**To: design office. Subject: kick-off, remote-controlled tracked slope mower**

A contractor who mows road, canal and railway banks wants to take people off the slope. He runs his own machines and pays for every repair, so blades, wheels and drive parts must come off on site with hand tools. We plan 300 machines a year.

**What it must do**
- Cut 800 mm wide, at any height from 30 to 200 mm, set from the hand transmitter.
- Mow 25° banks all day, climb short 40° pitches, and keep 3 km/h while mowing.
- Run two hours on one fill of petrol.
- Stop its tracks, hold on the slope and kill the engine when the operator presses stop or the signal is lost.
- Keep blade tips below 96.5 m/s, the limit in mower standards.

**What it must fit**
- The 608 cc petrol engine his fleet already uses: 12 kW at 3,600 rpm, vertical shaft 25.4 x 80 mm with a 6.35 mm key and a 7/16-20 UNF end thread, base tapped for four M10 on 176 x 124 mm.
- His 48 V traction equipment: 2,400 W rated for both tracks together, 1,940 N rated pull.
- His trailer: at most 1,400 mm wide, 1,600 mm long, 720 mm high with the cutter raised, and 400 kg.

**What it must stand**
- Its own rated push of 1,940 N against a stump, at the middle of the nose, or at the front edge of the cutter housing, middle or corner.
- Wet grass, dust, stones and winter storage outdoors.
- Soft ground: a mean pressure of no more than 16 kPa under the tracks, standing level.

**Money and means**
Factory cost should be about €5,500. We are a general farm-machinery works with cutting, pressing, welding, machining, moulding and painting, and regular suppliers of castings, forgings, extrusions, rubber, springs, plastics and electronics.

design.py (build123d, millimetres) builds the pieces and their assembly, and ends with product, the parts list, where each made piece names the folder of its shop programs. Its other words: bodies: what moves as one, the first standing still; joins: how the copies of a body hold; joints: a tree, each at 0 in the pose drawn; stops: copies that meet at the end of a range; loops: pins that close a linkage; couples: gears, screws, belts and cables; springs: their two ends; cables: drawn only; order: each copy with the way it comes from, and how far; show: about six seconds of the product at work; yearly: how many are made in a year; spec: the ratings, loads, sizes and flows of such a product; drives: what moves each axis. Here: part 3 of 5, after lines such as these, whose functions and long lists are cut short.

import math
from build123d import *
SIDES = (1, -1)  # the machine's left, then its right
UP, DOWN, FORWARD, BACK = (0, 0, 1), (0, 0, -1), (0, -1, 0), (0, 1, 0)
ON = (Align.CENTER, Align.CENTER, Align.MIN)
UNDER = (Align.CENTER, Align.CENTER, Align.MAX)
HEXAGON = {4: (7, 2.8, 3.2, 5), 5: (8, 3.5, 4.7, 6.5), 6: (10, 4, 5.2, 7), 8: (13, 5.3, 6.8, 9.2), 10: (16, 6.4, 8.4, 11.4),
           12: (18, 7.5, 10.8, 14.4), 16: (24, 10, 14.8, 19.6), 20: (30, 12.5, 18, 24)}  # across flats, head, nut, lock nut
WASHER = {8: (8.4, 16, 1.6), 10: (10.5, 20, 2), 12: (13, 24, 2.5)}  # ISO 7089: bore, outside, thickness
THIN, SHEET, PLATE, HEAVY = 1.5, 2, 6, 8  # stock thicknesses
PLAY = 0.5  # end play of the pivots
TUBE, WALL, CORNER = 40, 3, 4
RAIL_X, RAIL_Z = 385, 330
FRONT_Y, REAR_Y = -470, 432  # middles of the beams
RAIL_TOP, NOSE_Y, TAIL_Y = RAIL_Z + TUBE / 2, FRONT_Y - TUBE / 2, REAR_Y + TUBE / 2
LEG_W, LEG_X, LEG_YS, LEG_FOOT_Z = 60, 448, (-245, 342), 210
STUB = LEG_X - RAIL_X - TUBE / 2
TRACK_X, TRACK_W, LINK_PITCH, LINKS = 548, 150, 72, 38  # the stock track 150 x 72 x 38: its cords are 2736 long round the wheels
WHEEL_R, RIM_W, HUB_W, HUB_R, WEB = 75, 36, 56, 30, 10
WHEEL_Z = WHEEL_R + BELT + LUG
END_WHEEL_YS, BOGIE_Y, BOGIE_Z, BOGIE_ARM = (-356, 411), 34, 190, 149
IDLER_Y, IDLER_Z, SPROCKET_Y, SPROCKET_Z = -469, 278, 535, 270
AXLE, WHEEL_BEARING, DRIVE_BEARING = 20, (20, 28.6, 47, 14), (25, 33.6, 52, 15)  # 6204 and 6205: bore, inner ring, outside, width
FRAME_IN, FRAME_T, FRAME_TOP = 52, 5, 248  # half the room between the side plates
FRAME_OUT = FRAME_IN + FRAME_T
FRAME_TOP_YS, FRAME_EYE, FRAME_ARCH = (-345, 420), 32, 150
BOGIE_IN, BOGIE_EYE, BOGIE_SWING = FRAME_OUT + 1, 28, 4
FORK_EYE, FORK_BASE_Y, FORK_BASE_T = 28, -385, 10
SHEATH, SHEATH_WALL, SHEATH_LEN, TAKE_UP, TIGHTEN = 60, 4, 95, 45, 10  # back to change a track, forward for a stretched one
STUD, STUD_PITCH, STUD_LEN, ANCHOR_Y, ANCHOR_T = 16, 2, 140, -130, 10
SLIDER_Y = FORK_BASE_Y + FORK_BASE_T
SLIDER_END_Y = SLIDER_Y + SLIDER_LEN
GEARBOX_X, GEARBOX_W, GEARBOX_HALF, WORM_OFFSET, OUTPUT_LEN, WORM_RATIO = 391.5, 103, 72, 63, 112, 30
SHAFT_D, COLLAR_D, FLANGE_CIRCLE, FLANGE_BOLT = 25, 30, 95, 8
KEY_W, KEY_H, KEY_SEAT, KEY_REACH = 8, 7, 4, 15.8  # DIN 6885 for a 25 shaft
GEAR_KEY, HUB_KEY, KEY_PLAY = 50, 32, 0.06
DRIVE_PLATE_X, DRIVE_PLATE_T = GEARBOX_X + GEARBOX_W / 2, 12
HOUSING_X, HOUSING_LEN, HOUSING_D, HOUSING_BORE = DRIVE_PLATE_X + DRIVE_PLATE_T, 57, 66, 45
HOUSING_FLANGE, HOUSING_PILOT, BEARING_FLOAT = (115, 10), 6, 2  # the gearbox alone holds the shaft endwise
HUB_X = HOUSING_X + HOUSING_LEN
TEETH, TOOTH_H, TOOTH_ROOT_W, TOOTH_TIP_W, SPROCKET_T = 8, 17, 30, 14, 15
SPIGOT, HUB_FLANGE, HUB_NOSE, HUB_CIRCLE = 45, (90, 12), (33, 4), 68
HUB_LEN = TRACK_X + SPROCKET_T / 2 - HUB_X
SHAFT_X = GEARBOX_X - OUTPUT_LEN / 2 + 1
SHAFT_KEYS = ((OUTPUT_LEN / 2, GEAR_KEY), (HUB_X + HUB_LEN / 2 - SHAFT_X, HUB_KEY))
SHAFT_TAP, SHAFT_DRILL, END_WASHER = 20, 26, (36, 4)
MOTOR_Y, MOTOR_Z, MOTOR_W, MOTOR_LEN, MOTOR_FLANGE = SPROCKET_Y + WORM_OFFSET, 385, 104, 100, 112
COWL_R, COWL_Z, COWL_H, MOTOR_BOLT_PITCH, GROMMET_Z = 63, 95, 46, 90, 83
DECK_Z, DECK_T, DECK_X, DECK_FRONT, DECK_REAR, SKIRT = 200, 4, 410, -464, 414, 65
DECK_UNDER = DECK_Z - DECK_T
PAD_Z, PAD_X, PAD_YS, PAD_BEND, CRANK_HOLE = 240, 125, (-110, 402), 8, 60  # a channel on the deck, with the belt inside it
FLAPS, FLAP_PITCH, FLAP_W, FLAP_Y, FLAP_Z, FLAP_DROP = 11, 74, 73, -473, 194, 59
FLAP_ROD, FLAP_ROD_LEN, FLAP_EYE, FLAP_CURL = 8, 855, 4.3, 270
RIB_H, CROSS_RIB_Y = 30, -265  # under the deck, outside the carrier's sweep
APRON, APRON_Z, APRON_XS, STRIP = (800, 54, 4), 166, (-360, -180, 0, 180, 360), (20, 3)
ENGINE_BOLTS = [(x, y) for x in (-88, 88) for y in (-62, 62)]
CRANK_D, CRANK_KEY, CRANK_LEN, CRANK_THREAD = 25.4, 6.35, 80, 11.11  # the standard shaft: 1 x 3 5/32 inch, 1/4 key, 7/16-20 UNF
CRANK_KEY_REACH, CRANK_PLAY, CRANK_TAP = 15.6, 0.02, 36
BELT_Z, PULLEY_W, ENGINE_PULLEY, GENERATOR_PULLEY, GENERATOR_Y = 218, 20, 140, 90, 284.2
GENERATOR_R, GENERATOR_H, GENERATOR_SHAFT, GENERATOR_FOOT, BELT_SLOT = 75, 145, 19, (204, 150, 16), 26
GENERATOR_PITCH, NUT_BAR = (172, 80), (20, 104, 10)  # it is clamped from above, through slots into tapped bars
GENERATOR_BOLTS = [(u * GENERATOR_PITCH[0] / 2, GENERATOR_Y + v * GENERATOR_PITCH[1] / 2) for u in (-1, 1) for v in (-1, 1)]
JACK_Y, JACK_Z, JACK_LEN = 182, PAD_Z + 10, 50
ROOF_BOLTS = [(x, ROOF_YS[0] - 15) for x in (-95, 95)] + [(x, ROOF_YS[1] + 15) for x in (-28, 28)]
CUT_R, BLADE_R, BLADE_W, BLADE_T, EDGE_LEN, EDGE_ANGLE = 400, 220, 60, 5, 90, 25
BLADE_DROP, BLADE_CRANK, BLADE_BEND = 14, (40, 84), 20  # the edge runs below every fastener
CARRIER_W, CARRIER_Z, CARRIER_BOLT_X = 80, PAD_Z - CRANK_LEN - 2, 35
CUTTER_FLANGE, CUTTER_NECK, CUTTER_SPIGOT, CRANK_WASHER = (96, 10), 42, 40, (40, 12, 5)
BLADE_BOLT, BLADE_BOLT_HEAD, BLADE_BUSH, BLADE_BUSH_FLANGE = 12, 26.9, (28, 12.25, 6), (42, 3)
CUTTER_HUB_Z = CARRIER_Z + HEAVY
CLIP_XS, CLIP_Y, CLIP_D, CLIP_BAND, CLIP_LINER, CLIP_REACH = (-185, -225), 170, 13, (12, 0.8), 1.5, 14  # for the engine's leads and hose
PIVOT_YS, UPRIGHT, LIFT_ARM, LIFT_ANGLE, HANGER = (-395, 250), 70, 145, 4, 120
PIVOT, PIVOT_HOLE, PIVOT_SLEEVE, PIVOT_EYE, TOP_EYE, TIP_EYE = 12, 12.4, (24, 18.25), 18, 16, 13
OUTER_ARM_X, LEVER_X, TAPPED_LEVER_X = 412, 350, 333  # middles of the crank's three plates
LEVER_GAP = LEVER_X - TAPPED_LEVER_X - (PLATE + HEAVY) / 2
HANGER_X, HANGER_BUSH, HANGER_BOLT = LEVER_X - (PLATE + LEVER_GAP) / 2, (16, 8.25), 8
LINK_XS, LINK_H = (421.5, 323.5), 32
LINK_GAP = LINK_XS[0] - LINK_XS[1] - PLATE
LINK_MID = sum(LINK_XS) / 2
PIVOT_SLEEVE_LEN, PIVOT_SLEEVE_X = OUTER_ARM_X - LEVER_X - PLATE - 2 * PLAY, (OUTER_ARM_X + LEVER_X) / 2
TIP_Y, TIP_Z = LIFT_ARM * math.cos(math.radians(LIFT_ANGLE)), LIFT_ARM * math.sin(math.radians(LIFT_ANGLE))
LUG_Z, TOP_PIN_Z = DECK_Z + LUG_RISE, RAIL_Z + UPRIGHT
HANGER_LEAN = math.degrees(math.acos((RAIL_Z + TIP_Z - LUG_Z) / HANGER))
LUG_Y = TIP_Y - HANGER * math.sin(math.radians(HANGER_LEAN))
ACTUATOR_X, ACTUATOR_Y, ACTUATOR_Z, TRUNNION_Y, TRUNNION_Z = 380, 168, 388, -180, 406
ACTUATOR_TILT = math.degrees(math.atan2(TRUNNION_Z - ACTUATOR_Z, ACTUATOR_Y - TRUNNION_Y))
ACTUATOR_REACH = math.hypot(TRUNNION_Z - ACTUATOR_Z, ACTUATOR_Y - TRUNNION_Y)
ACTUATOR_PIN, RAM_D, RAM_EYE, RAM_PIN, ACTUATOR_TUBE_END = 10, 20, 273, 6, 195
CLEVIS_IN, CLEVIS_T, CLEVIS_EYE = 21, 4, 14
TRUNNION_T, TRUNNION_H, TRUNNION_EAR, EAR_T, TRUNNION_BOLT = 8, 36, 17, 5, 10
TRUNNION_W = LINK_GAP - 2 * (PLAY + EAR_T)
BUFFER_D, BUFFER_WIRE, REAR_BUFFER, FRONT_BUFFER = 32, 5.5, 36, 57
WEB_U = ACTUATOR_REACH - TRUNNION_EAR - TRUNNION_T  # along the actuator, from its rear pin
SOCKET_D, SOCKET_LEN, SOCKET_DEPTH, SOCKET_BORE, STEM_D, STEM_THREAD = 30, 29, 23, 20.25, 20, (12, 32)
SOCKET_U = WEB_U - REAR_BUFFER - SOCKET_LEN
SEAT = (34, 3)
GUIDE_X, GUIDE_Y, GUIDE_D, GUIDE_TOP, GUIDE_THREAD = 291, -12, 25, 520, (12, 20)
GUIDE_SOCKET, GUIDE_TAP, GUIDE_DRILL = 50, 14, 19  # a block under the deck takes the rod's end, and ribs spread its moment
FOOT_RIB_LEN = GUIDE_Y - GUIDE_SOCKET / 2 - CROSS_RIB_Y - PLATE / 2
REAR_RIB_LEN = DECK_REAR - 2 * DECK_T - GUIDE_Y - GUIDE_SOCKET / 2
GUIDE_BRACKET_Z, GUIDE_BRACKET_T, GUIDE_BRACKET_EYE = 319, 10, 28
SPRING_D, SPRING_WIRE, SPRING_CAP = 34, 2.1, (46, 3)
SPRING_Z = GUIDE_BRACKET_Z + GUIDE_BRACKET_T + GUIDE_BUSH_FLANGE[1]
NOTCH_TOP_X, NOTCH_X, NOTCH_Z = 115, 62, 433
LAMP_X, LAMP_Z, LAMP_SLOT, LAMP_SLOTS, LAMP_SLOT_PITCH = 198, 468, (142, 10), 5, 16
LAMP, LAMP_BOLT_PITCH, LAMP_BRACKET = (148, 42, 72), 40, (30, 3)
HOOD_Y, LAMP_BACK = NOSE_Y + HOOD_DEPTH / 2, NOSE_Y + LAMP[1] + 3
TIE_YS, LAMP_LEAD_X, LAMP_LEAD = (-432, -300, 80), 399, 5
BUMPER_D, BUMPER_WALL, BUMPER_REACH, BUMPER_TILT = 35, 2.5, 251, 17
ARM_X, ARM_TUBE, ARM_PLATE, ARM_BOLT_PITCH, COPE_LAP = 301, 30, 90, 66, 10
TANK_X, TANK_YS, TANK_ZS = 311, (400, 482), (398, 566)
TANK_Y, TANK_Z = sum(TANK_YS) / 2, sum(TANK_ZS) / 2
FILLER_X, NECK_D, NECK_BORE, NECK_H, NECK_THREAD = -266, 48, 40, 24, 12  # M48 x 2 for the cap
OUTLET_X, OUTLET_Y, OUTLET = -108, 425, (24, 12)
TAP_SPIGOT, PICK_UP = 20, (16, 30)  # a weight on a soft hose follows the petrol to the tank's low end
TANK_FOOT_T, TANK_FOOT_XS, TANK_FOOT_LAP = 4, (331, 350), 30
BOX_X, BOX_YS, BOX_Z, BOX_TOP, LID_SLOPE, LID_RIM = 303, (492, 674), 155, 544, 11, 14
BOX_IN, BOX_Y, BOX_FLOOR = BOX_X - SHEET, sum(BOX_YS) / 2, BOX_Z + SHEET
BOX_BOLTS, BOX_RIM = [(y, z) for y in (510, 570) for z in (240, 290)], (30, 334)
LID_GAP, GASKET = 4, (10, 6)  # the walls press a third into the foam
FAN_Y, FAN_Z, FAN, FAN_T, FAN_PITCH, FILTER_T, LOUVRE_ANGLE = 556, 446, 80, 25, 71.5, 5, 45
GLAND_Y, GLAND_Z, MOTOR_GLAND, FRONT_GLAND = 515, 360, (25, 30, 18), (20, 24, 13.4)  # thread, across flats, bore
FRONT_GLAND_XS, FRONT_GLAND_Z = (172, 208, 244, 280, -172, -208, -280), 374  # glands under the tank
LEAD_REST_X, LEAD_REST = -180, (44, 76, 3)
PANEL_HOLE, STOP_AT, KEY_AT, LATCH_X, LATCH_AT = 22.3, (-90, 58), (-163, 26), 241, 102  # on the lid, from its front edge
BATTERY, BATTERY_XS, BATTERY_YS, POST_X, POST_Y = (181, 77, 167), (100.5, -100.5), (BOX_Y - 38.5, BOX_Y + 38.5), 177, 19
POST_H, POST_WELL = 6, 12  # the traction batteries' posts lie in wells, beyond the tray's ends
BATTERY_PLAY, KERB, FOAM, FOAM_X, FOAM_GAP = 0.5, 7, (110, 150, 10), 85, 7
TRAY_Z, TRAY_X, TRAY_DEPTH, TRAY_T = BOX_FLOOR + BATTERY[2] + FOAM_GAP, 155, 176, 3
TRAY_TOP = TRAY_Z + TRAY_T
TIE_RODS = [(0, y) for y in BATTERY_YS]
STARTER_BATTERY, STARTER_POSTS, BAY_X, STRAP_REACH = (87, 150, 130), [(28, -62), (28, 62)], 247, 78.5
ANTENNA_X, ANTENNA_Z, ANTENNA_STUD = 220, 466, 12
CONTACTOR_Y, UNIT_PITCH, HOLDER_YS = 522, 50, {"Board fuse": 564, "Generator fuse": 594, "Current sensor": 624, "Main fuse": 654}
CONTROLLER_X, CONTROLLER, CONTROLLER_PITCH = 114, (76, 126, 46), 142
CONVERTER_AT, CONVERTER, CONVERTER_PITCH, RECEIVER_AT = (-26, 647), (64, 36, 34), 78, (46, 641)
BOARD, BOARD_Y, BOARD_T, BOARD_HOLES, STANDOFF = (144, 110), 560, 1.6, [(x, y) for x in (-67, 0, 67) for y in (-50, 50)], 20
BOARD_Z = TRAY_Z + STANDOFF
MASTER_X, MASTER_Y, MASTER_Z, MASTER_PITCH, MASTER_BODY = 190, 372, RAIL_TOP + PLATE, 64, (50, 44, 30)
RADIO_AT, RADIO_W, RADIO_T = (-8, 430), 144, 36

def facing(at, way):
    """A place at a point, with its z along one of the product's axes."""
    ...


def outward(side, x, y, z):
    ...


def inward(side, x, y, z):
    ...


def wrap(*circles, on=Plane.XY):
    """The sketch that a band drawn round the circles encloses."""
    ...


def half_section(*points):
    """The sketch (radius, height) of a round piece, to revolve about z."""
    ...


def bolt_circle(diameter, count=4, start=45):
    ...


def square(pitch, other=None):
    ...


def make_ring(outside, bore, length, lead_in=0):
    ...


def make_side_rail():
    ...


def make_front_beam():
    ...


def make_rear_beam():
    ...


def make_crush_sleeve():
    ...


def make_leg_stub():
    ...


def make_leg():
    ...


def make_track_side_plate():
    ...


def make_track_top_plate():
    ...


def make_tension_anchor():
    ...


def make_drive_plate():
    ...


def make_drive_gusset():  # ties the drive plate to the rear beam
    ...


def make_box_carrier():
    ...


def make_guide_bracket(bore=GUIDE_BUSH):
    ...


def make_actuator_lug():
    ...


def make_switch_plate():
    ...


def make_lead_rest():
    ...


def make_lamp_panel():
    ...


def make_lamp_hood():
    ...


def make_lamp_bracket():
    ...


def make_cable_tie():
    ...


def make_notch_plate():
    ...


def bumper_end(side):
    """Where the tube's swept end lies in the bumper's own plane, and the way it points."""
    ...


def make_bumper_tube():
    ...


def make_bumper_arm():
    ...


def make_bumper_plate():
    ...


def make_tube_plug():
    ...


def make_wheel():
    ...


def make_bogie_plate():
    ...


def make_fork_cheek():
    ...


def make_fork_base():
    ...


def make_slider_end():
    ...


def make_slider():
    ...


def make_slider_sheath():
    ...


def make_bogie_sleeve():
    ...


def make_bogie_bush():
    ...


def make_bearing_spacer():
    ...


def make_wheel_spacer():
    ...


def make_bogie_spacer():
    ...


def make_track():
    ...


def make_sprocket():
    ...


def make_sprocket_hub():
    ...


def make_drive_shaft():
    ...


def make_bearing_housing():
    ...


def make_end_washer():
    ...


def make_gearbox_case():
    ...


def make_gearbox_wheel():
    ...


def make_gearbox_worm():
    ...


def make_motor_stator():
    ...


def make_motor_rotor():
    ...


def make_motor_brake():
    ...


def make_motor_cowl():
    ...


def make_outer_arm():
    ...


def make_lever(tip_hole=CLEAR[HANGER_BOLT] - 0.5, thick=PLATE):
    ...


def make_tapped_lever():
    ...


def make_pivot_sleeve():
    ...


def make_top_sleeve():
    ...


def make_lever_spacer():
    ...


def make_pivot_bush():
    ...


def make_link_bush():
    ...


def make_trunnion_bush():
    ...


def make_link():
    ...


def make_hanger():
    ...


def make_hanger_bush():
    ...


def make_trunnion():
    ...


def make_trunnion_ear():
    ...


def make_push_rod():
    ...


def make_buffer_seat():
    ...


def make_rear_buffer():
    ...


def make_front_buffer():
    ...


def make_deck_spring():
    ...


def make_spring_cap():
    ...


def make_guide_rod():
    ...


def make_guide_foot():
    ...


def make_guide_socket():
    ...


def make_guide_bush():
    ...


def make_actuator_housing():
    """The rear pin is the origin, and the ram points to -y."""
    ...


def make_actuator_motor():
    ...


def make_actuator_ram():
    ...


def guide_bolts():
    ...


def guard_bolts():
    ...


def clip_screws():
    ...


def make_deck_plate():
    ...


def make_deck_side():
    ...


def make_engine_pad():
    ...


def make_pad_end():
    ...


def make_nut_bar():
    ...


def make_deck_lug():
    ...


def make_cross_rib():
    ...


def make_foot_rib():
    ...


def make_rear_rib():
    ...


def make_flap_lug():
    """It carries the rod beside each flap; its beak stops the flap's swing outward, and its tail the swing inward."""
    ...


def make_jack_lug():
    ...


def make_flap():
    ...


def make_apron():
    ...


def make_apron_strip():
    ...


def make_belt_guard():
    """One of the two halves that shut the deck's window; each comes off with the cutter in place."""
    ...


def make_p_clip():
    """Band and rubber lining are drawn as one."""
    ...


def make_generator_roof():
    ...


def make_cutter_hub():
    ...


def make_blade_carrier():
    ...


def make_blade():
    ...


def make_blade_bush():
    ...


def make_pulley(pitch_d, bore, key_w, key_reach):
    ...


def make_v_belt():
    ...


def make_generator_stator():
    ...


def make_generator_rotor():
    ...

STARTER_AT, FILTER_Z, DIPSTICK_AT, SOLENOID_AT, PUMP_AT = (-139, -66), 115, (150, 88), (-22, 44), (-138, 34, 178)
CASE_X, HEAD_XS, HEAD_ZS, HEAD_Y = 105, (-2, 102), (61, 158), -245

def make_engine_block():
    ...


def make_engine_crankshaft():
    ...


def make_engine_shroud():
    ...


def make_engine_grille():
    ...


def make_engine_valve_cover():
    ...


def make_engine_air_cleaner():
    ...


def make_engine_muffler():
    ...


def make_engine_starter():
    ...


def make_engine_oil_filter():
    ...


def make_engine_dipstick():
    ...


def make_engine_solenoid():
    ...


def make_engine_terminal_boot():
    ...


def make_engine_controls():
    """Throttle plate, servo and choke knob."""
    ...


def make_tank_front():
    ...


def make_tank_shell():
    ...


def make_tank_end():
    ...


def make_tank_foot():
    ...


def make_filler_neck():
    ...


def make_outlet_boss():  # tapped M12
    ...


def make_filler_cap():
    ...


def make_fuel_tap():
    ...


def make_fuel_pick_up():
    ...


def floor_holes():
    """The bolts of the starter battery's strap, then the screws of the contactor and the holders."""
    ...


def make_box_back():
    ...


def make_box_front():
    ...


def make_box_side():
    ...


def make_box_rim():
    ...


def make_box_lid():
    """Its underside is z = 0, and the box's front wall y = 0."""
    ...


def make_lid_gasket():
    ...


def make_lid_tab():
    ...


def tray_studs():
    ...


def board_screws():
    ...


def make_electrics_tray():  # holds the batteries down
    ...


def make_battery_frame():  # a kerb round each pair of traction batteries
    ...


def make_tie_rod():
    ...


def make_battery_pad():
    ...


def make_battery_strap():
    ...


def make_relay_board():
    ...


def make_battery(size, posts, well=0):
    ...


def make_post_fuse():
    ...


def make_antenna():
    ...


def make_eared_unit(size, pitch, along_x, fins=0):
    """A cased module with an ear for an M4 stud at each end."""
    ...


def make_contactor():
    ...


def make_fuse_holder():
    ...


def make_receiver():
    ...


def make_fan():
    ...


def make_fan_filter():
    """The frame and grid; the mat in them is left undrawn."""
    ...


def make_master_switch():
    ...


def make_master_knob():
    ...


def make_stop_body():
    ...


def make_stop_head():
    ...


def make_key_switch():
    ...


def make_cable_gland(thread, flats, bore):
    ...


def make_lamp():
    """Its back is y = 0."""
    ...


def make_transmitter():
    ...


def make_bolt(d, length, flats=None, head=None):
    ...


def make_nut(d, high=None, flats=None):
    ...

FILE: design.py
def make_lock_nut(d):
    flats, _, high, overall = HEXAGON[d]
    with BuildPart() as nut:
        add(make_nut(d))
        revolve(half_section((d / 2, high), (0.47 * flats, high), (0.4 * flats, overall), (d / 2, overall)), Axis.Z)
    return nut.part


def make_washer(d):
    bore, outside, thick = WASHER[d]
    return make_ring(outside, bore, thick)


def make_round_screw(d, length, head, high):
    with BuildPart() as screw:
        revolve(half_section((0, -length), (0.4 * d, -length), (d / 2, 0.1 * d - length), (d / 2, 0), (head / 2, 0), (head / 2, 0.3 * high),
                             (0.4 * head, 0.7 * high), (0.25 * head, high), (0, high)), Axis.Z)
        with BuildSketch(Plane.XY.offset(high)):
            RegularPolygon(0.33 * d, 6, major_radius=False)
        extrude(amount=-0.6 * high, mode=Mode.SUBTRACT)
    return screw.part


def make_countersunk_screw(d, length, head):
    with BuildPart() as screw:
        revolve(half_section((0, -length), (0.4 * d, -length), (d / 2, 0.1 * d - length), (d / 2, (d - head) / 2), (head / 2, 0), (0, 0)), Axis.Z)
        with BuildSketch():
            RegularPolygon(d / 3, 6, major_radius=False)
        extrude(amount=-0.36 * d, mode=Mode.SUBTRACT)
    return screw.part


def make_wing_screw():
    with BuildPart() as screw:
        Cone(6.5, 5.5, 8, align=ON)
        for side in SIDES:
            extrude(wrap((side * 3, 4.5, 2.5), (side * 11, 11.5, 5.5), on=Plane.XZ), 1.6, both=True)
        Cylinder(6 / 2, 12, align=UNDER)
    return screw.part


def make_rod(d, length, align=UNDER):
    with BuildPart() as rod:
        Cylinder(d / 2, length, align=align)
    return rod.part


def make_clinch_nut():
    with BuildPart() as nut:
        revolve(half_section((3, -0.9), (4.35, -0.9), (4.35, 0), (5.5, 0), (5.5, 4), (3, 4)), Axis.Z)
    return nut.part


def make_key(length):
    with BuildPart() as key:
        with BuildSketch(Plane.YZ.offset(SHAFT_D / 2 - KEY_SEAT)):
            SlotOverall(length, KEY_W, rotation=90)
        extrude(amount=KEY_H)
    return key.part


def make_inner_ring(bearing):
    bore, shoulder, _, width = bearing
    return make_ring(shoulder, bore, width)


def make_outer_ring(bearing):
    _, shoulder, outside, width = bearing
    with BuildPart() as ring:
        revolve(half_section((shoulder / 2 + 0.1, 0.3), (outside / 2 - 4, 0.3), (outside / 2 - 4, 0), (outside / 2, 0), (outside / 2, width),
                             (outside / 2 - 4, width), (outside / 2 - 4, width - 0.3), (shoulder / 2 + 0.1, width - 0.3)), Axis.Z)
    return ring.part


# Places

AXLES = [(IDLER_Y, IDLER_Z), (END_WHEEL_YS[0], WHEEL_Z), (END_WHEEL_YS[1], WHEEL_Z), (BOGIE_Y - BOGIE_ARM, WHEEL_Z), (BOGIE_Y + BOGIE_ARM, WHEEL_Z)]
FIXED_AXLES, BOGIE_AXLES, BOGIE_OUT = AXLES[:3], AXLES[3:], BOGIE_IN + PLATE
BOGIE_BOLTS = [*BOGIE_AXLES, (BOGIE_Y, BOGIE_Z)]
CRANKS = [(s, y) for s in SIDES for y in PIVOT_YS]
FLAP_XS = [(k - FLAPS // 2) * FLAP_PITCH for k in range(FLAPS)]
FLAP_LUG_XS = [(k - FLAPS / 2) * FLAP_PITCH for k in range(FLAPS + 1)]
BUMPER_BOLT_XS = [s * ARM_X + k * ARM_BOLT_PITCH / 2 for s in SIDES for k in SIDES]
TANK_BOLT_XS = [s * x for s in SIDES for x in TANK_FOOT_XS]
TIES = [(s, y) for s in SIDES for y in TIE_YS if (s, y) != (-1, TIE_YS[0])]  # the black ones
START_POSTS = [(x - BAY_X, BOX_Y + y, BOX_FLOOR + STARTER_BATTERY[2] + POST_H) for x, y in STARTER_POSTS]  # plus, minus
TAKE_UP_Y = SLIDER_Y + TAKE_UP
BLADE_Z = CARRIER_Z - BLADE_BUSH[2]
ON_PAD, ON_LID = Pos(0, 0, PAD_Z), Location((0, BOX_YS[0], BOX_TOP + LID_GAP), (-LID_SLOPE, 0, 0))
ON_BUMPER = Location((0, NOSE_Y - HEAVY, RAIL_Z), (-BUMPER_TILT, 0, 0))
ON_RADIO = Pos(*RADIO_AT, TANK_ZS[1])
MOTOR_GLANDS, GLANDS = [outward(s, BOX_X, GLAND_Y, GLAND_Z) for s in SIDES], [facing((x, BOX_YS[0], FRONT_GLAND_Z), FORWARD) for x in FRONT_GLAND_XS]
PICK_UP_AT = (FILLER_X + PICK_UP[1] / 2 - 8, TANK_Y, TANK_ZS[0] + THIN + PICK_UP[0] / 2)


def lying(at, along, wide_way):
    """A tube's place: its length along one way, its mitres' long side toward another."""
    return Location(Plane(at, along, Vector(along).cross(Vector(wide_way))))


def turned(side):
    return Rot(0, 0, 0 if side > 0 else 180)


def rolled(side):
    return Rot(0, 0 if side > 0 else 180, 0)


def on_actuator(side, u=0):
    return Location((side * ACTUATOR_X, ACTUATOR_Y, ACTUATOR_Z), (-ACTUATOR_TILT, 0, 0)) * Pos(0, -u, 0)


def along_ram(side, u):
    return on_actuator(side, u) * facing((0, 0, 0), FORWARD)


def on_sprocket(side, x):
    return outward(side, x, SPROCKET_Y, SPROCKET_Z)


def on_motor(side, z=0):
    return Pos(side * GEARBOX_X, MOTOR_Y, MOTOR_Z + z)


def on_bumper_end(side):
    end, way = bumper_end(side)
    return ON_BUMPER * Pos(0, -BUMPER_REACH, 0) * Location(Plane(end, z_dir=way))


def copies_of(piece, places):
    return [place * piece for place in places]


if __name__ == "__main__":
    assembly = Compound(children=[
        *copies_of(make_side_rail(), [lying((s * RAIL_X, FRONT_Y, RAIL_Z), BACK, (s, 0, 0)) for s in SIDES]),  # Side rail
        lying((-RAIL_X, FRONT_Y, RAIL_Z), (1, 0, 0), FORWARD) * make_front_beam(),  # Front beam-1
        lying((-RAIL_X, REAR_Y, RAIL_Z), (1, 0, 0), BACK) * make_rear_beam(),  # Rear beam-1
        *copies_of(make_crush_sleeve(), [facing((x, NOSE_Y, RAIL_Z), BACK) for x in BUMPER_BOLT_XS] + [Pos(x, REAR_Y, RAIL_TOP - TUBE) for x in TANK_BOLT_XS]),  # Crush sleeve
        *copies_of(make_leg_stub(), [lying((s * (LEG_X - STUB), y, RAIL_Z), (s, 0, 0), UP) for s in SIDES for y in LEG_YS]
                   + [lying((s * (LEG_X + STUB), y, LEG_FOOT_Z), (-s, 0, 0), DOWN) for s in SIDES for y in LEG_YS]),  # Leg stub
        *copies_of(make_leg(), [lying((s * LEG_X, y, RAIL_Z), DOWN, (s, 0, 0)) for s in SIDES for y in LEG_YS]),  # Leg
        *copies_of(make_track_side_plate(), [Pos(s * (TRACK_X + k * (FRAME_IN + FRAME_T / 2)), 0, 0) for s in SIDES for k in (-1, 1)]),  # Track side plate

        *copies_of(make_track_top_plate(), [Pos(s * TRACK_X, FRAME_TOP_YS[0], FRAME_TOP) for s in SIDES]),  # Track top plate
        *copies_of(make_bogie_sleeve(), [outward(s, TRACK_X - BOGIE_IN + PLAY / 2, BOGIE_Y, BOGIE_Z) for s in SIDES]),  # Bogie sleeve
        *copies_of(make_slider_sheath(), [lying((s * TRACK_X, TAKE_UP_Y, IDLER_Z), BACK, UP) for s in SIDES]),  # Slider sheath
        *copies_of(make_tension_anchor(), [Pos(s * TRACK_X, ANCHOR_Y, IDLER_Z) for s in SIDES]),  # Tension anchor
        *copies_of(make_drive_plate(), [Pos(s * (DRIVE_PLATE_X + DRIVE_PLATE_T / 2), SPROCKET_Y, SPROCKET_Z) for s in SIDES]),  # Drive plate
        *copies_of(make_drive_gusset(), [Pos(s * DRIVE_PLATE_X, TAIL_Y + HEAVY / 2, RAIL_Z) * turned(s) for s in SIDES]),  # Drive gusset
        *copies_of(make_box_carrier(), [Pos(s * (BOX_X + HEAVY / 2), 0, 0) for s in SIDES]),  # Box carrier
        *copies_of(make_pivot_sleeve(), [outward(s, PIVOT_SLEEVE_X - PIVOT_SLEEVE_LEN / 2, y, RAIL_Z) for s, y in CRANKS]),  # Pivot sleeve
        *copies_of(make_guide_bracket(), [Pos(s * GUIDE_X, GUIDE_Y, GUIDE_BRACKET_Z) * turned(s) for s in SIDES]),  # Guide bracket
        *copies_of(make_actuator_lug(), [Pos(s * ACTUATOR_X + k * (CLEVIS_IN + CLEVIS_T) / 2, ACTUATOR_Y, ACTUATOR_Z) for s in SIDES for k in SIDES]),  # Actuator lug
        Pos(MASTER_X, MASTER_Y, RAIL_TOP) * make_switch_plate(),  # Switch plate-1
        Pos(LEAD_REST_X, REAR_Y - TUBE / 2 + 2, RAIL_TOP) * make_lead_rest(),  # Lead rest-1
        Pos(0, NOSE_Y, 0) * make_lamp_panel(),  # Lamp panel-1
        *copies_of(make_lamp_hood(), [Pos(0, HOOD_Y, 0) * turned(s) for s in SIDES]),  # Lamp hood
        Pos(0, HOOD_Y, NOTCH_Z) * make_notch_plate(),  # Notch plate-1
        *copies_of(make_lamp_bracket(), [Pos(s * LAMP_X, LAMP_BACK, LAMP_Z) * rolled(s) for s in SIDES]),  # Lamp bracket
        *copies_of(make_lamp(), [Pos(s * LAMP_X, LAMP_BACK, LAMP_Z) for s in SIDES]),  # Lamp
        *copies_of(make_bolt(6, 12), [facing((s * LAMP_X + k * LAMP_BOLT_PITCH / 2, LAMP_BACK + LAMP_BRACKET[1], LAMP_Z), BACK) for s in SIDES for k in SIDES]),  # Lamp bolt
        Pos(-RAIL_X, TIE_YS[0], RAIL_Z) * make_cable_tie(),  # Cable tie-1
        *copies_of(make_cable_tie(), [Pos(s * RAIL_X, y, RAIL_Z) * turned(-s) for s, y in TIES]),  # Lead tie
        ON_BUMPER * Pos(0, -BUMPER_REACH, 0) * make_bumper_tube(),  # Bumper tube-1
        *copies_of(make_bumper_arm(), [ON_BUMPER * lying((s * ARM_X, 0, 0), FORWARD, UP) for s in SIDES]),  # Bumper arm
        *copies_of(make_bumper_plate(), [Pos(s * ARM_X, NOSE_Y, RAIL_Z) for s in SIDES]),  # Bumper plate
        *copies_of(make_tube_plug(), [on_bumper_end(s) for s in SIDES]),  # Tube plug
        *copies_of(make_bolt(8, 60), [facing((x, NOSE_Y - HEAVY, RAIL_Z), FORWARD) for x in BUMPER_BOLT_XS]),  # Bumper bolt
        *copies_of(make_lock_nut(8), [facing((x, NOSE_Y + TUBE, RAIL_Z), BACK) for x in BUMPER_BOLT_XS]),  # Bumper nut

        *copies_of(make_track(), [Pos(s * TRACK_X, 0, 0) for s in SIDES]),  # Track
        *copies_of(make_wheel(), [outward(s, TRACK_X, y, z) for s in SIDES for y, z in AXLES]),  # Wheel
        *copies_of(make_outer_ring(WHEEL_BEARING), [at(s, TRACK_X + k * (HUB_W / 2 - WHEEL_BEARING[3]), y, z)
                                                    for s in SIDES for y, z in AXLES for at, k in ((outward, 1), (inward, -1))]),  # Wheel bearing outer
        *copies_of(make_inner_ring(WHEEL_BEARING), [at(s, TRACK_X + k * (HUB_W / 2 - WHEEL_BEARING[3]), y, z)
                                                    for s in SIDES for y, z in AXLES for at, k in ((outward, 1), (inward, -1))]),  # Wheel bearing inner
        *copies_of(make_bearing_spacer(), [outward(s, TRACK_X, y, z) for s in SIDES for y, z in AXLES]),  # Bearing spacer
        *copies_of(make_wheel_spacer(), [at(s, TRACK_X + k * HUB_W / 2, y, z) for s in SIDES for y, z in FIXED_AXLES for at, k in ((outward, 1), (inward, -1))]),  # Wheel spacer
        *copies_of(make_bogie_spacer(), [at(s, TRACK_X + k * HUB_W / 2, y, z) for s in SIDES for y, z in BOGIE_AXLES for at, k in ((outward, 1), (inward, -1))]),  # Bogie spacer
        *copies_of(make_bolt(AXLE, 140), [outward(s, TRACK_X + FRAME_OUT, y, z) for s in SIDES for y, z in FIXED_AXLES]),  # Axle bolt
        *copies_of(make_lock_nut(AXLE), [inward(s, TRACK_X - FRAME_OUT, y, z) for s in SIDES for y, z in FIXED_AXLES]),  # Axle nut
        *copies_of(make_bogie_plate(), [Pos(s * (TRACK_X + k * (BOGIE_IN + PLATE / 2)), BOGIE_Y, BOGIE_Z) for s in SIDES for k in (-1, 1)]),  # Bogie plate
        *copies_of(make_bogie_bush(), [outward(s, TRACK_X - BOGIE_IN, BOGIE_Y, BOGIE_Z) for s in SIDES]),  # Bogie bush
        *copies_of(make_bolt(AXLE, 160), [outward(s, TRACK_X + BOGIE_OUT, y, z) for s in SIDES for y, z in BOGIE_BOLTS]),  # Bogie bolt
        *copies_of(make_lock_nut(AXLE), [inward(s, TRACK_X - BOGIE_OUT, y, z) for s in SIDES for y, z in BOGIE_BOLTS]),  # Bogie nut
        *copies_of(make_fork_cheek(), [Pos(s * (TRACK_X + k * (FRAME_IN + FRAME_T / 2)), IDLER_Y, IDLER_Z) for s in SIDES for k in (-1, 1)]),  # Fork cheek
        *copies_of(make_fork_base(), [Pos(s * TRACK_X, FORK_BASE_Y, IDLER_Z) for s in SIDES]),  # Fork base
        *copies_of(make_slider(), [lying((s * TRACK_X, SLIDER_Y, IDLER_Z), BACK, UP) for s in SIDES]),  # Slider
        *copies_of(make_slider_end(), [Pos(s * TRACK_X, SLIDER_END_Y, IDLER_Z) for s in SIDES]),  # Slider end
        *copies_of(make_rod(STUD, STUD_LEN), [facing((s * TRACK_X, SLIDER_END_Y - 4, IDLER_Z), FORWARD) for s in SIDES]),  # Tension stud
        *copies_of(make_nut(STUD), [facing((s * TRACK_X, ANCHOR_Y, IDLER_Z), FORWARD) for s in SIDES]),  # Tension nut
        *copies_of(make_nut(STUD), [facing((s * TRACK_X, ANCHOR_Y + ANCHOR_T, IDLER_Z), BACK) for s in SIDES]),  # Tension lock nut

        *copies_of(make_gearbox_case(), [Pos(s * GEARBOX_X, SPROCKET_Y, SPROCKET_Z) for s in SIDES]),  # Gearbox case
        *copies_of(make_gearbox_wheel(), [on_sprocket(s, GEARBOX_X) for s in SIDES]),  # Gearbox wheel
        *copies_of(make_gearbox_worm(), [on_motor(s, -2) for s in SIDES]),  # Gearbox worm
        *copies_of(make_motor_stator(), [on_motor(s) for s in SIDES]),  # Motor stator
        *copies_of(make_motor_rotor(), [on_motor(s) for s in SIDES]),  # Motor rotor
        *copies_of(make_motor_brake(), [on_motor(s, MOTOR_LEN) for s in SIDES]),  # Motor brake
        *copies_of(make_motor_cowl(), [on_motor(s, COWL_Z) for s in SIDES]),  # Motor cowl
        *copies_of(make_bolt(6, 20), [on_motor(s, -10) * facing((x, y, 0), DOWN) for s in SIDES for x, y in square(MOTOR_BOLT_PITCH)]),  # Motor bolt
        *copies_of(make_bearing_housing(), [on_sprocket(s, HOUSING_X) for s in SIDES]),  # Bearing housing
        *copies_of(make_bolt(FLANGE_BOLT, 35), [on_sprocket(s, HOUSING_X + HOUSING_FLANGE[1]) * Pos(*at) for s in SIDES for at in bolt_circle(FLANGE_CIRCLE)]),  # Housing bolt
        *copies_of(make_outer_ring(DRIVE_BEARING), [on_sprocket(s, HUB_X - DRIVE_BEARING[3]) for s in SIDES]),  # Drive bearing outer
        *copies_of(make_inner_ring(DRIVE_BEARING), [on_sprocket(s, HUB_X - DRIVE_BEARING[3]) for s in SIDES]),  # Drive bearing inner
        *copies_of(make_drive_shaft(), [on_sprocket(s, SHAFT_X) for s in SIDES]),  # Drive shaft
        *copies_of(make_key(GEAR_KEY), [on_sprocket(s, SHAFT_X + SHAFT_KEYS[0][0]) for s in SIDES]),  # Gear key
        *copies_of(make_key(HUB_KEY), [on_sprocket(s, SHAFT_X + SHAFT_KEYS[1][0]) for s in SIDES]),  # Hub key
        *copies_of(make_sprocket_hub(), [on_sprocket(s, HUB_X) for s in SIDES]),  # Sprocket hub
        *copies_of(make_sprocket(), [on_sprocket(s, TRACK_X - SPROCKET_T / 2) for s in SIDES]),  # Sprocket
        *copies_of(make_bolt(10, 25), [on_sprocket(s, HUB_X + HUB_LEN) * Pos(*at) for s in SIDES for at in bolt_circle(HUB_CIRCLE)]),  # Sprocket bolt
        *copies_of(make_end_washer(), [at(s, x, SPROCKET_Y, SPROCKET_Z) for s in SIDES for at, x in ((outward, HUB_X + HUB_LEN), (inward, SHAFT_X - 1))]),  # End washer
        *copies_of(make_bolt(8, 20), [at(s, x, SPROCKET_Y, SPROCKET_Z) * Pos(0, 0, END_WASHER[1])
                                      for s in SIDES for at, x in ((outward, HUB_X + HUB_LEN), (inward, SHAFT_X - 1))]),  # Shaft bolt

        *copies_of(make_outer_arm(), [Pos(s * OUTER_ARM_X, y, RAIL_Z) for s, y in CRANKS]),  # Outer arm
        *copies_of(make_lever(), [Pos(s * LEVER_X, y, RAIL_Z) for s, y in CRANKS]),  # Lever
        *copies_of(make_tapped_lever(), [Pos(s * TAPPED_LEVER_X, y, RAIL_Z) for s, y in CRANKS]),  # Tapped lever
        *copies_of(make_top_sleeve(), [outward(s, LINK_MID - LINK_GAP / 2 + PLAY, y, TOP_PIN_Z) for s, y in CRANKS]),  # Top sleeve
        *copies_of(make_lever_spacer(), [outward(s, HANGER_X - LEVER_GAP / 2, y, RAIL_Z) for s, y in CRANKS]),  # Lever spacer
        *copies_of(make_pivot_bush(), [outward(s, LEVER_X + PLATE / 2, y, RAIL_Z) for s, y in CRANKS]),  # Pivot bush
        *copies_of(make_washer(PIVOT), [outward(s, OUTER_ARM_X + PLATE / 2, y, RAIL_Z) for s, y in CRANKS]),  # Pivot washer
        *copies_of(make_bolt(PIVOT, 110), [outward(s, OUTER_ARM_X + PLATE / 2 + WASHER[PIVOT][2], y, RAIL_Z) for s, y in CRANKS]),  # Pivot bolt
        *copies_of(make_lock_nut(PIVOT), [inward(s, TAPPED_LEVER_X - HEAVY / 2, y, RAIL_Z) for s, y in CRANKS]),  # Pivot nut
        *copies_of(make_hanger(), [Location((s * HANGER_X, y + TIP_Y, RAIL_Z + TIP_Z), (-HANGER_LEAN, 0, 0)) for s, y in CRANKS]),  # Hanger
        *copies_of(make_hanger_bush(), [outward(s, HANGER_X - LEVER_GAP / 2, y + dy, z) for dy, z in ((TIP_Y, RAIL_Z + TIP_Z), (LUG_Y, LUG_Z)) for s, y in CRANKS]),  # Hanger bush
        *copies_of(make_bolt(HANGER_BOLT, 25), [outward(s, LEVER_X + PLATE / 2, y + TIP_Y, RAIL_Z + TIP_Z) for s, y in CRANKS]),  # Tip bolt
        *copies_of(make_bolt(HANGER_BOLT, 35), [outward(s, LEVER_X + PLATE / 2, y + LUG_Y, LUG_Z) for s, y in CRANKS]),  # Lug bolt
        *copies_of(make_lock_nut(HANGER_BOLT), [inward(s, HANGER_X - LEVER_GAP / 2 - PLATE, y + LUG_Y, LUG_Z) for s, y in CRANKS]),  # Lug nut
        *copies_of(make_link(), [Pos(s * x, PIVOT_YS[0], TOP_PIN_Z) for s in SIDES for x in LINK_XS]),  # Link
        *copies_of(make_link_bush(), [outward(s, LINK_MID - LINK_GAP / 2, y, TOP_PIN_Z) for s, y in CRANKS]),  # Link bush
        *copies_of(make_bolt(PIVOT, 120), [outward(s, LINK_XS[0] + PLATE / 2, y, TOP_PIN_Z) for s, y in CRANKS]),  # Link bolt
        *copies_of(make_lock_nut(PIVOT), [inward(s, LINK_XS[1] - PLATE / 2, y, TOP_PIN_Z) for s, y in CRANKS]),  # Link nut
        *copies_of(make_actuator_housing(), [on_actuator(s) for s in SIDES]),  # Actuator housing
        *copies_of(make_actuator_motor(), [on_actuator(s, 48) * facing((0, 0, 39), FORWARD) for s in SIDES]),  # Actuator motor
        *copies_of(make_actuator_ram(), [along_ram(s, RAM_EYE) for s in SIDES]),  # Actuator ram
        *copies_of(make_bolt(ACTUATOR_PIN, 55), [outward(s, ACTUATOR_X + CLEVIS_IN / 2 + CLEVIS_T, ACTUATOR_Y, ACTUATOR_Z) for s in SIDES]),  # Clevis bolt
        *copies_of(make_washer(ACTUATOR_PIN), [inward(s, ACTUATOR_X - CLEVIS_IN / 2 - CLEVIS_T, ACTUATOR_Y, ACTUATOR_Z) for s in SIDES]),  # Clevis washer
        *copies_of(make_lock_nut(ACTUATOR_PIN), [inward(s, ACTUATOR_X - CLEVIS_IN / 2 - CLEVIS_T - WASHER[ACTUATOR_PIN][2], ACTUATOR_Y, ACTUATOR_Z) for s in SIDES]),  # Clevis nut
        *copies_of(make_push_rod(), [along_ram(s, SOCKET_U) for s in SIDES]),  # Push rod
        *copies_of(make_bolt(RAM_PIN, 40), [on_actuator(s, RAM_EYE) * outward(s, SOCKET_D / 2, 0, 0) for s in SIDES]),  # Ram bolt
        *copies_of(make_lock_nut(RAM_PIN), [on_actuator(s, RAM_EYE) * inward(s, -SOCKET_D / 2, 0, 0) for s in SIDES]),  # Ram nut
        *copies_of(make_rear_buffer(), [along_ram(s, WEB_U - REAR_BUFFER) for s in SIDES]),  # Rear buffer
        *copies_of(make_trunnion(), [on_actuator(s, ACTUATOR_REACH) * rolled(s) for s in SIDES]),  # Trunnion
        *copies_of(make_trunnion_ear(), [on_actuator(s, ACTUATOR_REACH) * Pos(s * (LINK_MID - ACTUATOR_X) + k * (TRUNNION_W + EAR_T) / 2, 0, 0)
                                         for s in SIDES for k in SIDES]),  # Trunnion ear
        *copies_of(make_front_buffer(), [along_ram(s, WEB_U + TRUNNION_T) for s in SIDES]),  # Front buffer
        *copies_of(make_buffer_seat(), [along_ram(s, WEB_U + TRUNNION_T + FRONT_BUFFER) for s in SIDES]),  # Buffer seat
        *copies_of(make_lock_nut(12), [along_ram(s, WEB_U + TRUNNION_T + FRONT_BUFFER + SEAT[1]) for s in SIDES]),  # Buffer nut
        *copies_of(make_bolt(TRUNNION_BOLT, 25), [at(s, LINK_MID + k * (LINK_GAP / 2 + PLATE), TRUNNION_Y, TRUNNION_Z)
                                                  for s in SIDES for at, k in ((outward, 1), (inward, -1))]),  # Trunnion bolt
        *copies_of(make_trunnion_bush(), [at(s, LINK_MID + k * LINK_GAP / 2, TRUNNION_Y, TRUNNION_Z) for s in SIDES for at, k in ((inward, 1), (outward, -1))]),  # Trunnion bush
        *copies_of(make_lock_nut(TRUNNION_BOLT), [at(s, LINK_MID + k * (TRUNNION_W / 2 - PLAY), TRUNNION_Y, TRUNNION_Z)
                                                  for s in SIDES for at, k in ((inward, 1), (outward, -1))]),  # Trunnion nut
        *copies_of(make_guide_bush(), [Pos(s * GUIDE_X, GUIDE_Y, GUIDE_BRACKET_Z) for s in SIDES]),  # Guide bush
        *copies_of(make_guide_rod(), [Pos(s * GUIDE_X, GUIDE_Y, DECK_Z) for s in SIDES]),  # Guide rod
        *copies_of(make_guide_foot(), [Pos(s * GUIDE_X, GUIDE_Y, DECK_Z) for s in SIDES]),  # Guide foot
        *copies_of(make_round_screw(6, 20, 10.5, 3.3), [Pos(x, y, DECK_Z + PLATE) for x, y in guide_bolts()]),  # Foot screw
        *copies_of(make_guide_socket(), [Pos(s * GUIDE_X, GUIDE_Y, DECK_UNDER) for s in SIDES]),  # Guide socket
        *copies_of(make_deck_spring(), [Pos(s * GUIDE_X, GUIDE_Y, SPRING_Z) for s in SIDES]),  # Deck spring
        *copies_of(make_spring_cap(), [Pos(s * GUIDE_X, GUIDE_Y, GUIDE_TOP) for s in SIDES]),  # Spring cap
        *copies_of(make_lock_nut(12), [Pos(s * GUIDE_X, GUIDE_Y, GUIDE_TOP + SPRING_CAP[1]) for s in SIDES]),  # Cap nut

        Pos(0, 0, DECK_Z) * make_deck_plate(),  # Deck plate-1
        *copies_of(make_deck_side(), [Pos(s * (DECK_X + DECK_T / 2), 0, 0) for s in SIDES]),  # Deck side
        ON_PAD * make_engine_pad(),  # Engine pad-1
        *copies_of(make_pad_end(), [Pos(0, y + s * DECK_T / 2, DECK_Z) for s, y in zip(SIDES, PAD_YS)]),  # Pad end
        *copies_of(make_deck_lug(), [Pos(s * (HANGER_X + k * (LEVER_GAP + PLATE) / 2), y + LUG_Y, LUG_Z) for s, y in CRANKS for k in SIDES]),  # Deck lug
        Pos(0, CROSS_RIB_Y, DECK_UNDER) * make_cross_rib(),  # Cross rib-1
        *copies_of(make_foot_rib(), [Location((s * GUIDE_X, CROSS_RIB_Y + (PLATE + FOOT_RIB_LEN) / 2, DECK_UNDER), (0, 0, 90)) for s in SIDES]),  # Foot rib
        *copies_of(make_rear_rib(), [Location((s * GUIDE_X, GUIDE_Y + (GUIDE_SOCKET + REAR_RIB_LEN) / 2, DECK_UNDER), (0, 0, 90)) for s in SIDES]),  # Rear rib
        *copies_of(make_flap_lug(), [Pos(x, FLAP_Y, FLAP_Z) for x in FLAP_LUG_XS]),  # Flap lug
        Pos(0, JACK_Y, JACK_Z) * make_jack_lug(),  # Jack lug-1
        facing((0, GENERATOR_Y - GENERATOR_FOOT[1] / 2 - JACK_LEN, JACK_Z), FORWARD) * make_bolt(8, JACK_LEN),  # Jack screw-1
        facing((0, JACK_Y, JACK_Z), FORWARD) * make_nut(8),  # Jack nut-1
        *copies_of(make_flap(), [Pos(x, FLAP_Y, FLAP_Z) for x in FLAP_XS]),  # Flap
        outward(1, FLAP_ROD_LEN / 2, FLAP_Y, FLAP_Z) * make_rod(FLAP_ROD, FLAP_ROD_LEN),  # Flap rod-1
        *copies_of(make_washer(FLAP_ROD), [outward(s, DECK_X + DECK_T, FLAP_Y, FLAP_Z) for s in SIDES]),  # Flap washer
        *copies_of(make_lock_nut(FLAP_ROD), [outward(s, DECK_X + DECK_T + WASHER[FLAP_ROD][2], FLAP_Y, FLAP_Z) for s in SIDES]),  # Flap nut
        Location((0, DECK_REAR + APRON[2], APRON_Z), (90, 0, 0)) * make_apron(),  # Apron-1
        Location((0, DECK_REAR + APRON[2] + STRIP[1], APRON_Z), (90, 0, 0)) * make_apron_strip(),  # Apron strip-1
        *copies_of(make_bolt(6, 20), [facing((x, DECK_REAR - DECK_T, APRON_Z), FORWARD) for x in APRON_XS]),  # Apron bolt
        *copies_of(make_lock_nut(6), [facing((x, DECK_REAR + APRON[2] + STRIP[1], APRON_Z), BACK) for x in APRON_XS]),  # Apron nut
        *copies_of(make_belt_guard(), [Pos(0, 0, DECK_UNDER - SHEET / 2) * rolled(s) for s in SIDES]),  # Belt guard
        *copies_of(make_bolt(6, 10), [facing((x, y, DECK_UNDER - SHEET), DOWN) for x, y in guard_bolts()]),  # Guard bolt
        *copies_of(make_p_clip(), [Pos(x, CLIP_Y, DECK_Z) for x in CLIP_XS]),  # Lead clip
        *copies_of(make_round_screw(5, 8, 9.5, 2.75), [Pos(x, y, DECK_Z + 2 * CLIP_BAND[1]) for x, y in clip_screws()]),  # Clip screw
        ON_PAD * make_generator_roof(),  # Generator roof-1
        *copies_of(make_round_screw(6, 10, 10.5, 3.3), [Pos(x, y, PAD_Z + SHEET) for x, y in ROOF_BOLTS]),  # Roof screw
        Pos(0, GENERATOR_Y, PAD_Z) * make_generator_stator(),  # Generator stator-1
        Pos(0, GENERATOR_Y, PAD_Z) * make_generator_rotor(),  # Generator rotor-1
        *copies_of(make_nut_bar(), [Pos(s * GENERATOR_PITCH[0] / 2, GENERATOR_Y, PAD_Z - PLATE) for s in SIDES]),  # Nut bar
        *copies_of(make_washer(8), [Pos(x, y, PAD_Z + GENERATOR_FOOT[2]) for x, y in GENERATOR_BOLTS]),  # Generator washer
        *copies_of(make_bolt(8, 35), [Pos(x, y, PAD_Z + GENERATOR_FOOT[2] + WASHER[8][2]) for x, y in GENERATOR_BOLTS]),  # Generator bolt
        Pos(0, GENERATOR_Y, BELT_Z) * make_pulley(GENERATOR_PULLEY, GENERATOR_SHAFT, 6, 12.3),  # Generator pulley-1
        facing((0, GENERATOR_Y, BELT_Z - PULLEY_W / 2), DOWN) * make_ring(24, 6.6, 2),  # Pulley washer-1
        facing((0, GENERATOR_Y, BELT_Z - PULLEY_W / 2 - 2), DOWN) * make_round_screw(6, 16, 10.5, 3.3),  # Pulley screw-1
        Pos(0, 0, BELT_Z) * make_pulley(ENGINE_PULLEY, CRANK_D, CRANK_KEY, CRANK_KEY_REACH),  # Engine pulley-1
        Pos(0, 0, BELT_Z) * make_v_belt(),  # V-belt-1
        Pos(0, 0, CUTTER_HUB_Z) * make_cutter_hub(),  # Cutter hub-1
        Pos(0, 0, CARRIER_Z) * make_blade_carrier(),  # Blade carrier-1
        *copies_of(make_washer(10), [facing((s * CARRIER_BOLT_X, 0, CARRIER_Z), DOWN) for s in SIDES]),  # Carrier washer
        *copies_of(make_bolt(10, 20), [facing((s * CARRIER_BOLT_X, 0, CARRIER_Z - WASHER[10][2]), DOWN) for s in SIDES]),  # Carrier bolt
        facing((0, 0, CARRIER_Z), DOWN) * make_ring(*CRANK_WASHER),  # Crank washer-1
        facing((0, 0, CARRIER_Z - CRANK_WASHER[2]), DOWN) * make_bolt(CRANK_THREAD, 38, 16, 7),  # Crank bolt-1
        *copies_of(make_blade(), [turned(s) * Pos(BLADE_R, 0, BLADE_Z + PLAY - BLADE_DROP) for s in SIDES]),  # Blade
        *copies_of(make_blade_bush(), [Pos(s * BLADE_R, 0, BLADE_Z) for s in SIDES]),  # Blade bush
        *copies_of(make_countersunk_screw(BLADE_BOLT, 25, BLADE_BOLT_HEAD), [facing((s * BLADE_R, 0, BLADE_Z - BLADE_BUSH_FLANGE[1]), DOWN) for s in SIDES]),  # Blade bolt
        *copies_of(make_nut(BLADE_BOLT, 6), [Pos(s * BLADE_R, 0, CUTTER_HUB_Z) for s in SIDES]),  # Blade nut

        ON_PAD * make_engine_block(),  # Engine block-1
        ON_PAD * make_engine_crankshaft(),  # Engine crankshaft-1
        ON_PAD * make_engine_shroud(),  # Engine shroud-1
        ON_PAD * make_engine_grille(),  # Engine grille-1
        ON_PAD * facing((sum(HEAD_XS) / 2, HEAD_Y, sum(HEAD_ZS) / 2), FORWARD) * make_engine_valve_cover(),  # Engine valve cover-1
        ON_PAD * Pos(174, -126, 136) * make_engine_air_cleaner(),  # Engine air cleaner-1
        ON_PAD * Pos(HEAD_XS[0] - 102, -174, 82) * make_engine_muffler(),  # Engine muffler-1
        ON_PAD * Pos(*STARTER_AT, 0) * make_engine_starter(),  # Engine starter-1
        ON_PAD * facing((-CASE_X - 22, 0, FILTER_Z), (-1, 0, 0)) * make_engine_oil_filter(),  # Engine oil filter-1
        ON_PAD * Pos(*DIPSTICK_AT, 244) * make_engine_dipstick(),  # Engine dipstick-1
        ON_PAD * facing((-CASE_X, *SOLENOID_AT), (-1, 0, 0)) * make_engine_solenoid(),  # Engine solenoid-1
        ON_PAD * facing((-CASE_X - 42, *SOLENOID_AT), (-1, 0, 0)) * make_engine_terminal_boot(),  # Engine terminal boot-1
        ON_PAD * make_engine_controls(),  # Engine controls-1
        *copies_of(make_bolt(10, 25), [facing((x, y, PAD_Z - PLATE), DOWN) for x, y in ENGINE_BOLTS]),  # Engine bolt

        facing((0, TANK_YS[0], TANK_Z), FORWARD) * make_tank_front(),  # Tank front-1
        Pos(0, TANK_Y, TANK_Z) * make_tank_shell(),  # Tank shell-1
        *copies_of(make_tank_end(), [Pos(s * (TANK_X - THIN / 2), TANK_Y, TANK_Z) for s in SIDES]),  # Tank end
        *copies_of(make_tank_foot(), [Pos(s * TANK_X, REAR_Y, RAIL_TOP) * turned(s) for s in SIDES]),  # Tank foot
        Pos(FILLER_X, TANK_Y, TANK_ZS[1]) * make_filler_neck(),  # Filler neck-1
        Pos(FILLER_X, TANK_Y, TANK_ZS[1] + NECK_H) * make_filler_cap(),  # Filler cap-1

        facing((OUTLET_X, OUTLET_Y, TANK_ZS[0]), DOWN) * make_outlet_boss(),  # Outlet boss-1
        Pos(OUTLET_X, OUTLET_Y, TANK_ZS[0] - OUTLET[1]) * make_fuel_tap(),  # Fuel tap-1
        facing(PICK_UP_AT, (1, 0, 0)) * make_fuel_pick_up(),  # Fuel pick-up-1
        *copies_of(make_bolt(8, 55), [Pos(x, REAR_Y, RAIL_TOP + TANK_FOOT_T) for x in TANK_BOLT_XS]),  # Tank bolt
        *copies_of(make_lock_nut(8), [facing((x, REAR_Y, RAIL_TOP - TUBE), DOWN) for x in TANK_BOLT_XS]),  # Tank nut

        make_box_back(),  # Box back-1
        Pos(0, BOX_YS[0], 0) * make_box_front(),  # Box front-1
        *copies_of(make_box_side(), [Pos(s * (BOX_X - SHEET / 2), 0, 0) for s in SIDES]),  # Box side
        *copies_of(make_box_rim(), [Pos(s * (BOX_X + SHEET / 2), BOX_YS[1], BOX_Z + 2 * SHEET) for s in SIDES]),  # Box rim
        Pos(0, 0, BOX_FLOOR) * make_battery_frame(),  # Battery frame-1
        *copies_of(make_lid_tab(), [ON_LID * Pos(s * LATCH_X, LATCH_AT, 0) * turned(s) for s in SIDES]),  # Lid tab
        *copies_of(make_clinch_nut(), [ON_LID * facing((s * LATCH_X, LATCH_AT, -SHEET), DOWN) for s in SIDES]),  # Tab nut
        *copies_of(make_bolt(8, 12), [inward(s, BOX_IN, y, z) for s in SIDES for y, z in BOX_BOLTS]),  # Box bolt
        ON_LID * make_box_lid(),  # Box lid-1
        ON_LID * make_lid_gasket(),  # Lid gasket-1
        *copies_of(make_wing_screw(), [ON_LID * Pos(s * LATCH_X, LATCH_AT, SHEET) for s in SIDES]),  # Wing screw
        ON_LID * Pos(*STOP_AT, SHEET) * make_stop_body(),  # Stop button-1
        ON_LID * Pos(*STOP_AT, SHEET) * make_stop_head(),  # Stop head-1
        ON_LID * Pos(*KEY_AT, SHEET) * make_key_switch(),  # Key switch-1
        *copies_of(make_ring(29, 22, 6), [ON_LID * facing((*at, 0), DOWN) for at in (STOP_AT, KEY_AT)]),  # Switch ring
        *copies_of(make_fan_filter(), [inward(s, BOX_IN, FAN_Y, FAN_Z) for s in SIDES]),  # Fan filter
        *copies_of(make_fan(), [inward(s, BOX_IN - FILTER_T, FAN_Y, FAN_Z) for s in SIDES]),  # Fan
        *copies_of(make_round_screw(4, 16, 7.6, 2.2), [outward(s, BOX_X, FAN_Y + y, FAN_Z + z) for s in SIDES for y, z in square(FAN_PITCH)]),  # Fan screw
        *copies_of(make_cable_gland(*FRONT_GLAND), GLANDS),  # Cable gland
        *copies_of(make_nut(FRONT_GLAND[0], 5, FRONT_GLAND[1]), [place * facing((0, 0, -SHEET), DOWN) for place in GLANDS]),  # Gland nut
        *copies_of(make_cable_gland(*MOTOR_GLAND), MOTOR_GLANDS),  # Motor gland
        *copies_of(make_nut(MOTOR_GLAND[0], 5, MOTOR_GLAND[1]), [place * facing((0, 0, -SHEET), DOWN) for place in MOTOR_GLANDS]),  # Motor gland nut
        *copies_of(make_battery(BATTERY, [(POST_X - BATTERY_XS[0], s * POST_Y) for s in SIDES], POST_WELL),
                   [Pos(x, y, BOX_FLOOR) * turned(x) for x in BATTERY_XS for y in BATTERY_YS]),  # Traction battery
        Pos(-BAY_X, BOX_Y, BOX_FLOOR) * make_battery(STARTER_BATTERY, STARTER_POSTS),  # Starter battery-1
        Pos(*START_POSTS[0]) * make_post_fuse(),  # Post fuse-1
        Pos(*START_POSTS[0]) * Pos(0, 0, 2) * make_bolt(5, 8),  # Post screw-1
        Pos(-BAY_X, BOX_Y, BOX_FLOOR + STARTER_BATTERY[2]) * make_battery_strap(),  # Battery strap-1
        *copies_of(make_bolt(6, 150), [facing((x, y, BOX_Z), DOWN) for x, y in floor_holes()[0]]),  # Strap bolt
        *copies_of(make_lock_nut(6), [Pos(x, y, BOX_FLOOR + STARTER_BATTERY[2] + STRIP[1]) for x, y in floor_holes()[0]]),  # Strap nut
        Pos(0, 0, TRAY_Z) * make_electrics_tray(),  # Electrics tray-1
        *copies_of(make_battery_pad(), [Pos(s * FOAM_X, BOX_Y, TRAY_Z) for s in SIDES]),  # Battery pad
        *copies_of(make_tie_rod(), [Pos(x, y, TRAY_Z) for x, y in TIE_RODS]),  # Tie rod
        *copies_of(make_bolt(6, 16), [Pos(x, y, TRAY_TOP) for x, y in TIE_RODS]),  # Tray bolt
        Pos(BAY_X, CONTACTOR_Y, BOX_FLOOR) * make_contactor(),  # Contactor-1
        Pos(BAY_X, HOLDER_YS["Board fuse"], BOX_FLOOR) * make_fuse_holder(),  # Board fuse-1
        Pos(BAY_X, HOLDER_YS["Generator fuse"], BOX_FLOOR) * make_fuse_holder(),  # Generator fuse-1
        Pos(BAY_X, HOLDER_YS["Current sensor"], BOX_FLOOR) * make_fuse_holder(),  # Current sensor-1
        Pos(BAY_X, HOLDER_YS["Main fuse"], BOX_FLOOR) * make_fuse_holder(),  # Main fuse-1
        *copies_of(make_bolt(5, 12), [facing((x, y, BOX_Z), DOWN) for x, y in floor_holes()[1]]),  # Floor screw
        *copies_of(make_rod(4, 12, ON), [Pos(x, y, TRAY_Z) for x, y in tray_studs()]),  # Tray stud
        *copies_of(make_lock_nut(4), [Pos(x, y, TRAY_TOP + 3) for x, y in tray_studs()]),  # Tray nut
        *copies_of(make_eared_unit(CONTROLLER, CONTROLLER_PITCH, False, 13), [Pos(s * CONTROLLER_X, BOX_Y, TRAY_TOP) for s in SIDES]),  # Motor controller
        Pos(*CONVERTER_AT, TRAY_TOP) * make_eared_unit(CONVERTER, CONVERTER_PITCH, True, 3),  # Converter-1
        Pos(*RECEIVER_AT, TRAY_TOP) * make_receiver(),  # Receiver-1
        facing((ANTENNA_X, BOX_YS[1], ANTENNA_Z), BACK) * make_antenna(),  # Antenna-1
        facing((ANTENNA_X, BOX_YS[1] - SHEET, ANTENNA_Z), FORWARD) * make_nut(ANTENNA_STUD, 6),  # Antenna nut-1
        *copies_of(make_ring(4.2, 3, STANDOFF), [Pos(x, y, TRAY_Z) for x, y in board_screws()]),  # Standoff
        Pos(0, BOARD_Y, BOARD_Z) * make_relay_board(),  # Relay board-1
        *copies_of(make_round_screw(3, 6, 5.6, 2.4), [Pos(x, y, BOARD_Z + BOARD_T) for x, y in board_screws()]),  # Board screw
        Pos(MASTER_X, MASTER_Y, MASTER_Z) * make_master_switch(),  # Master switch-1
        Pos(MASTER_X, MASTER_Y, MASTER_Z + MASTER_BODY[2]) * make_master_knob(),  # Master knob-1
        *copies_of(make_bolt(5, 10), [Pos(MASTER_X + s * MASTER_PITCH / 2, MASTER_Y, MASTER_Z + 4) for s in SIDES]),  # Master screw
        ON_RADIO * make_transmitter(),  # Transmitter-1
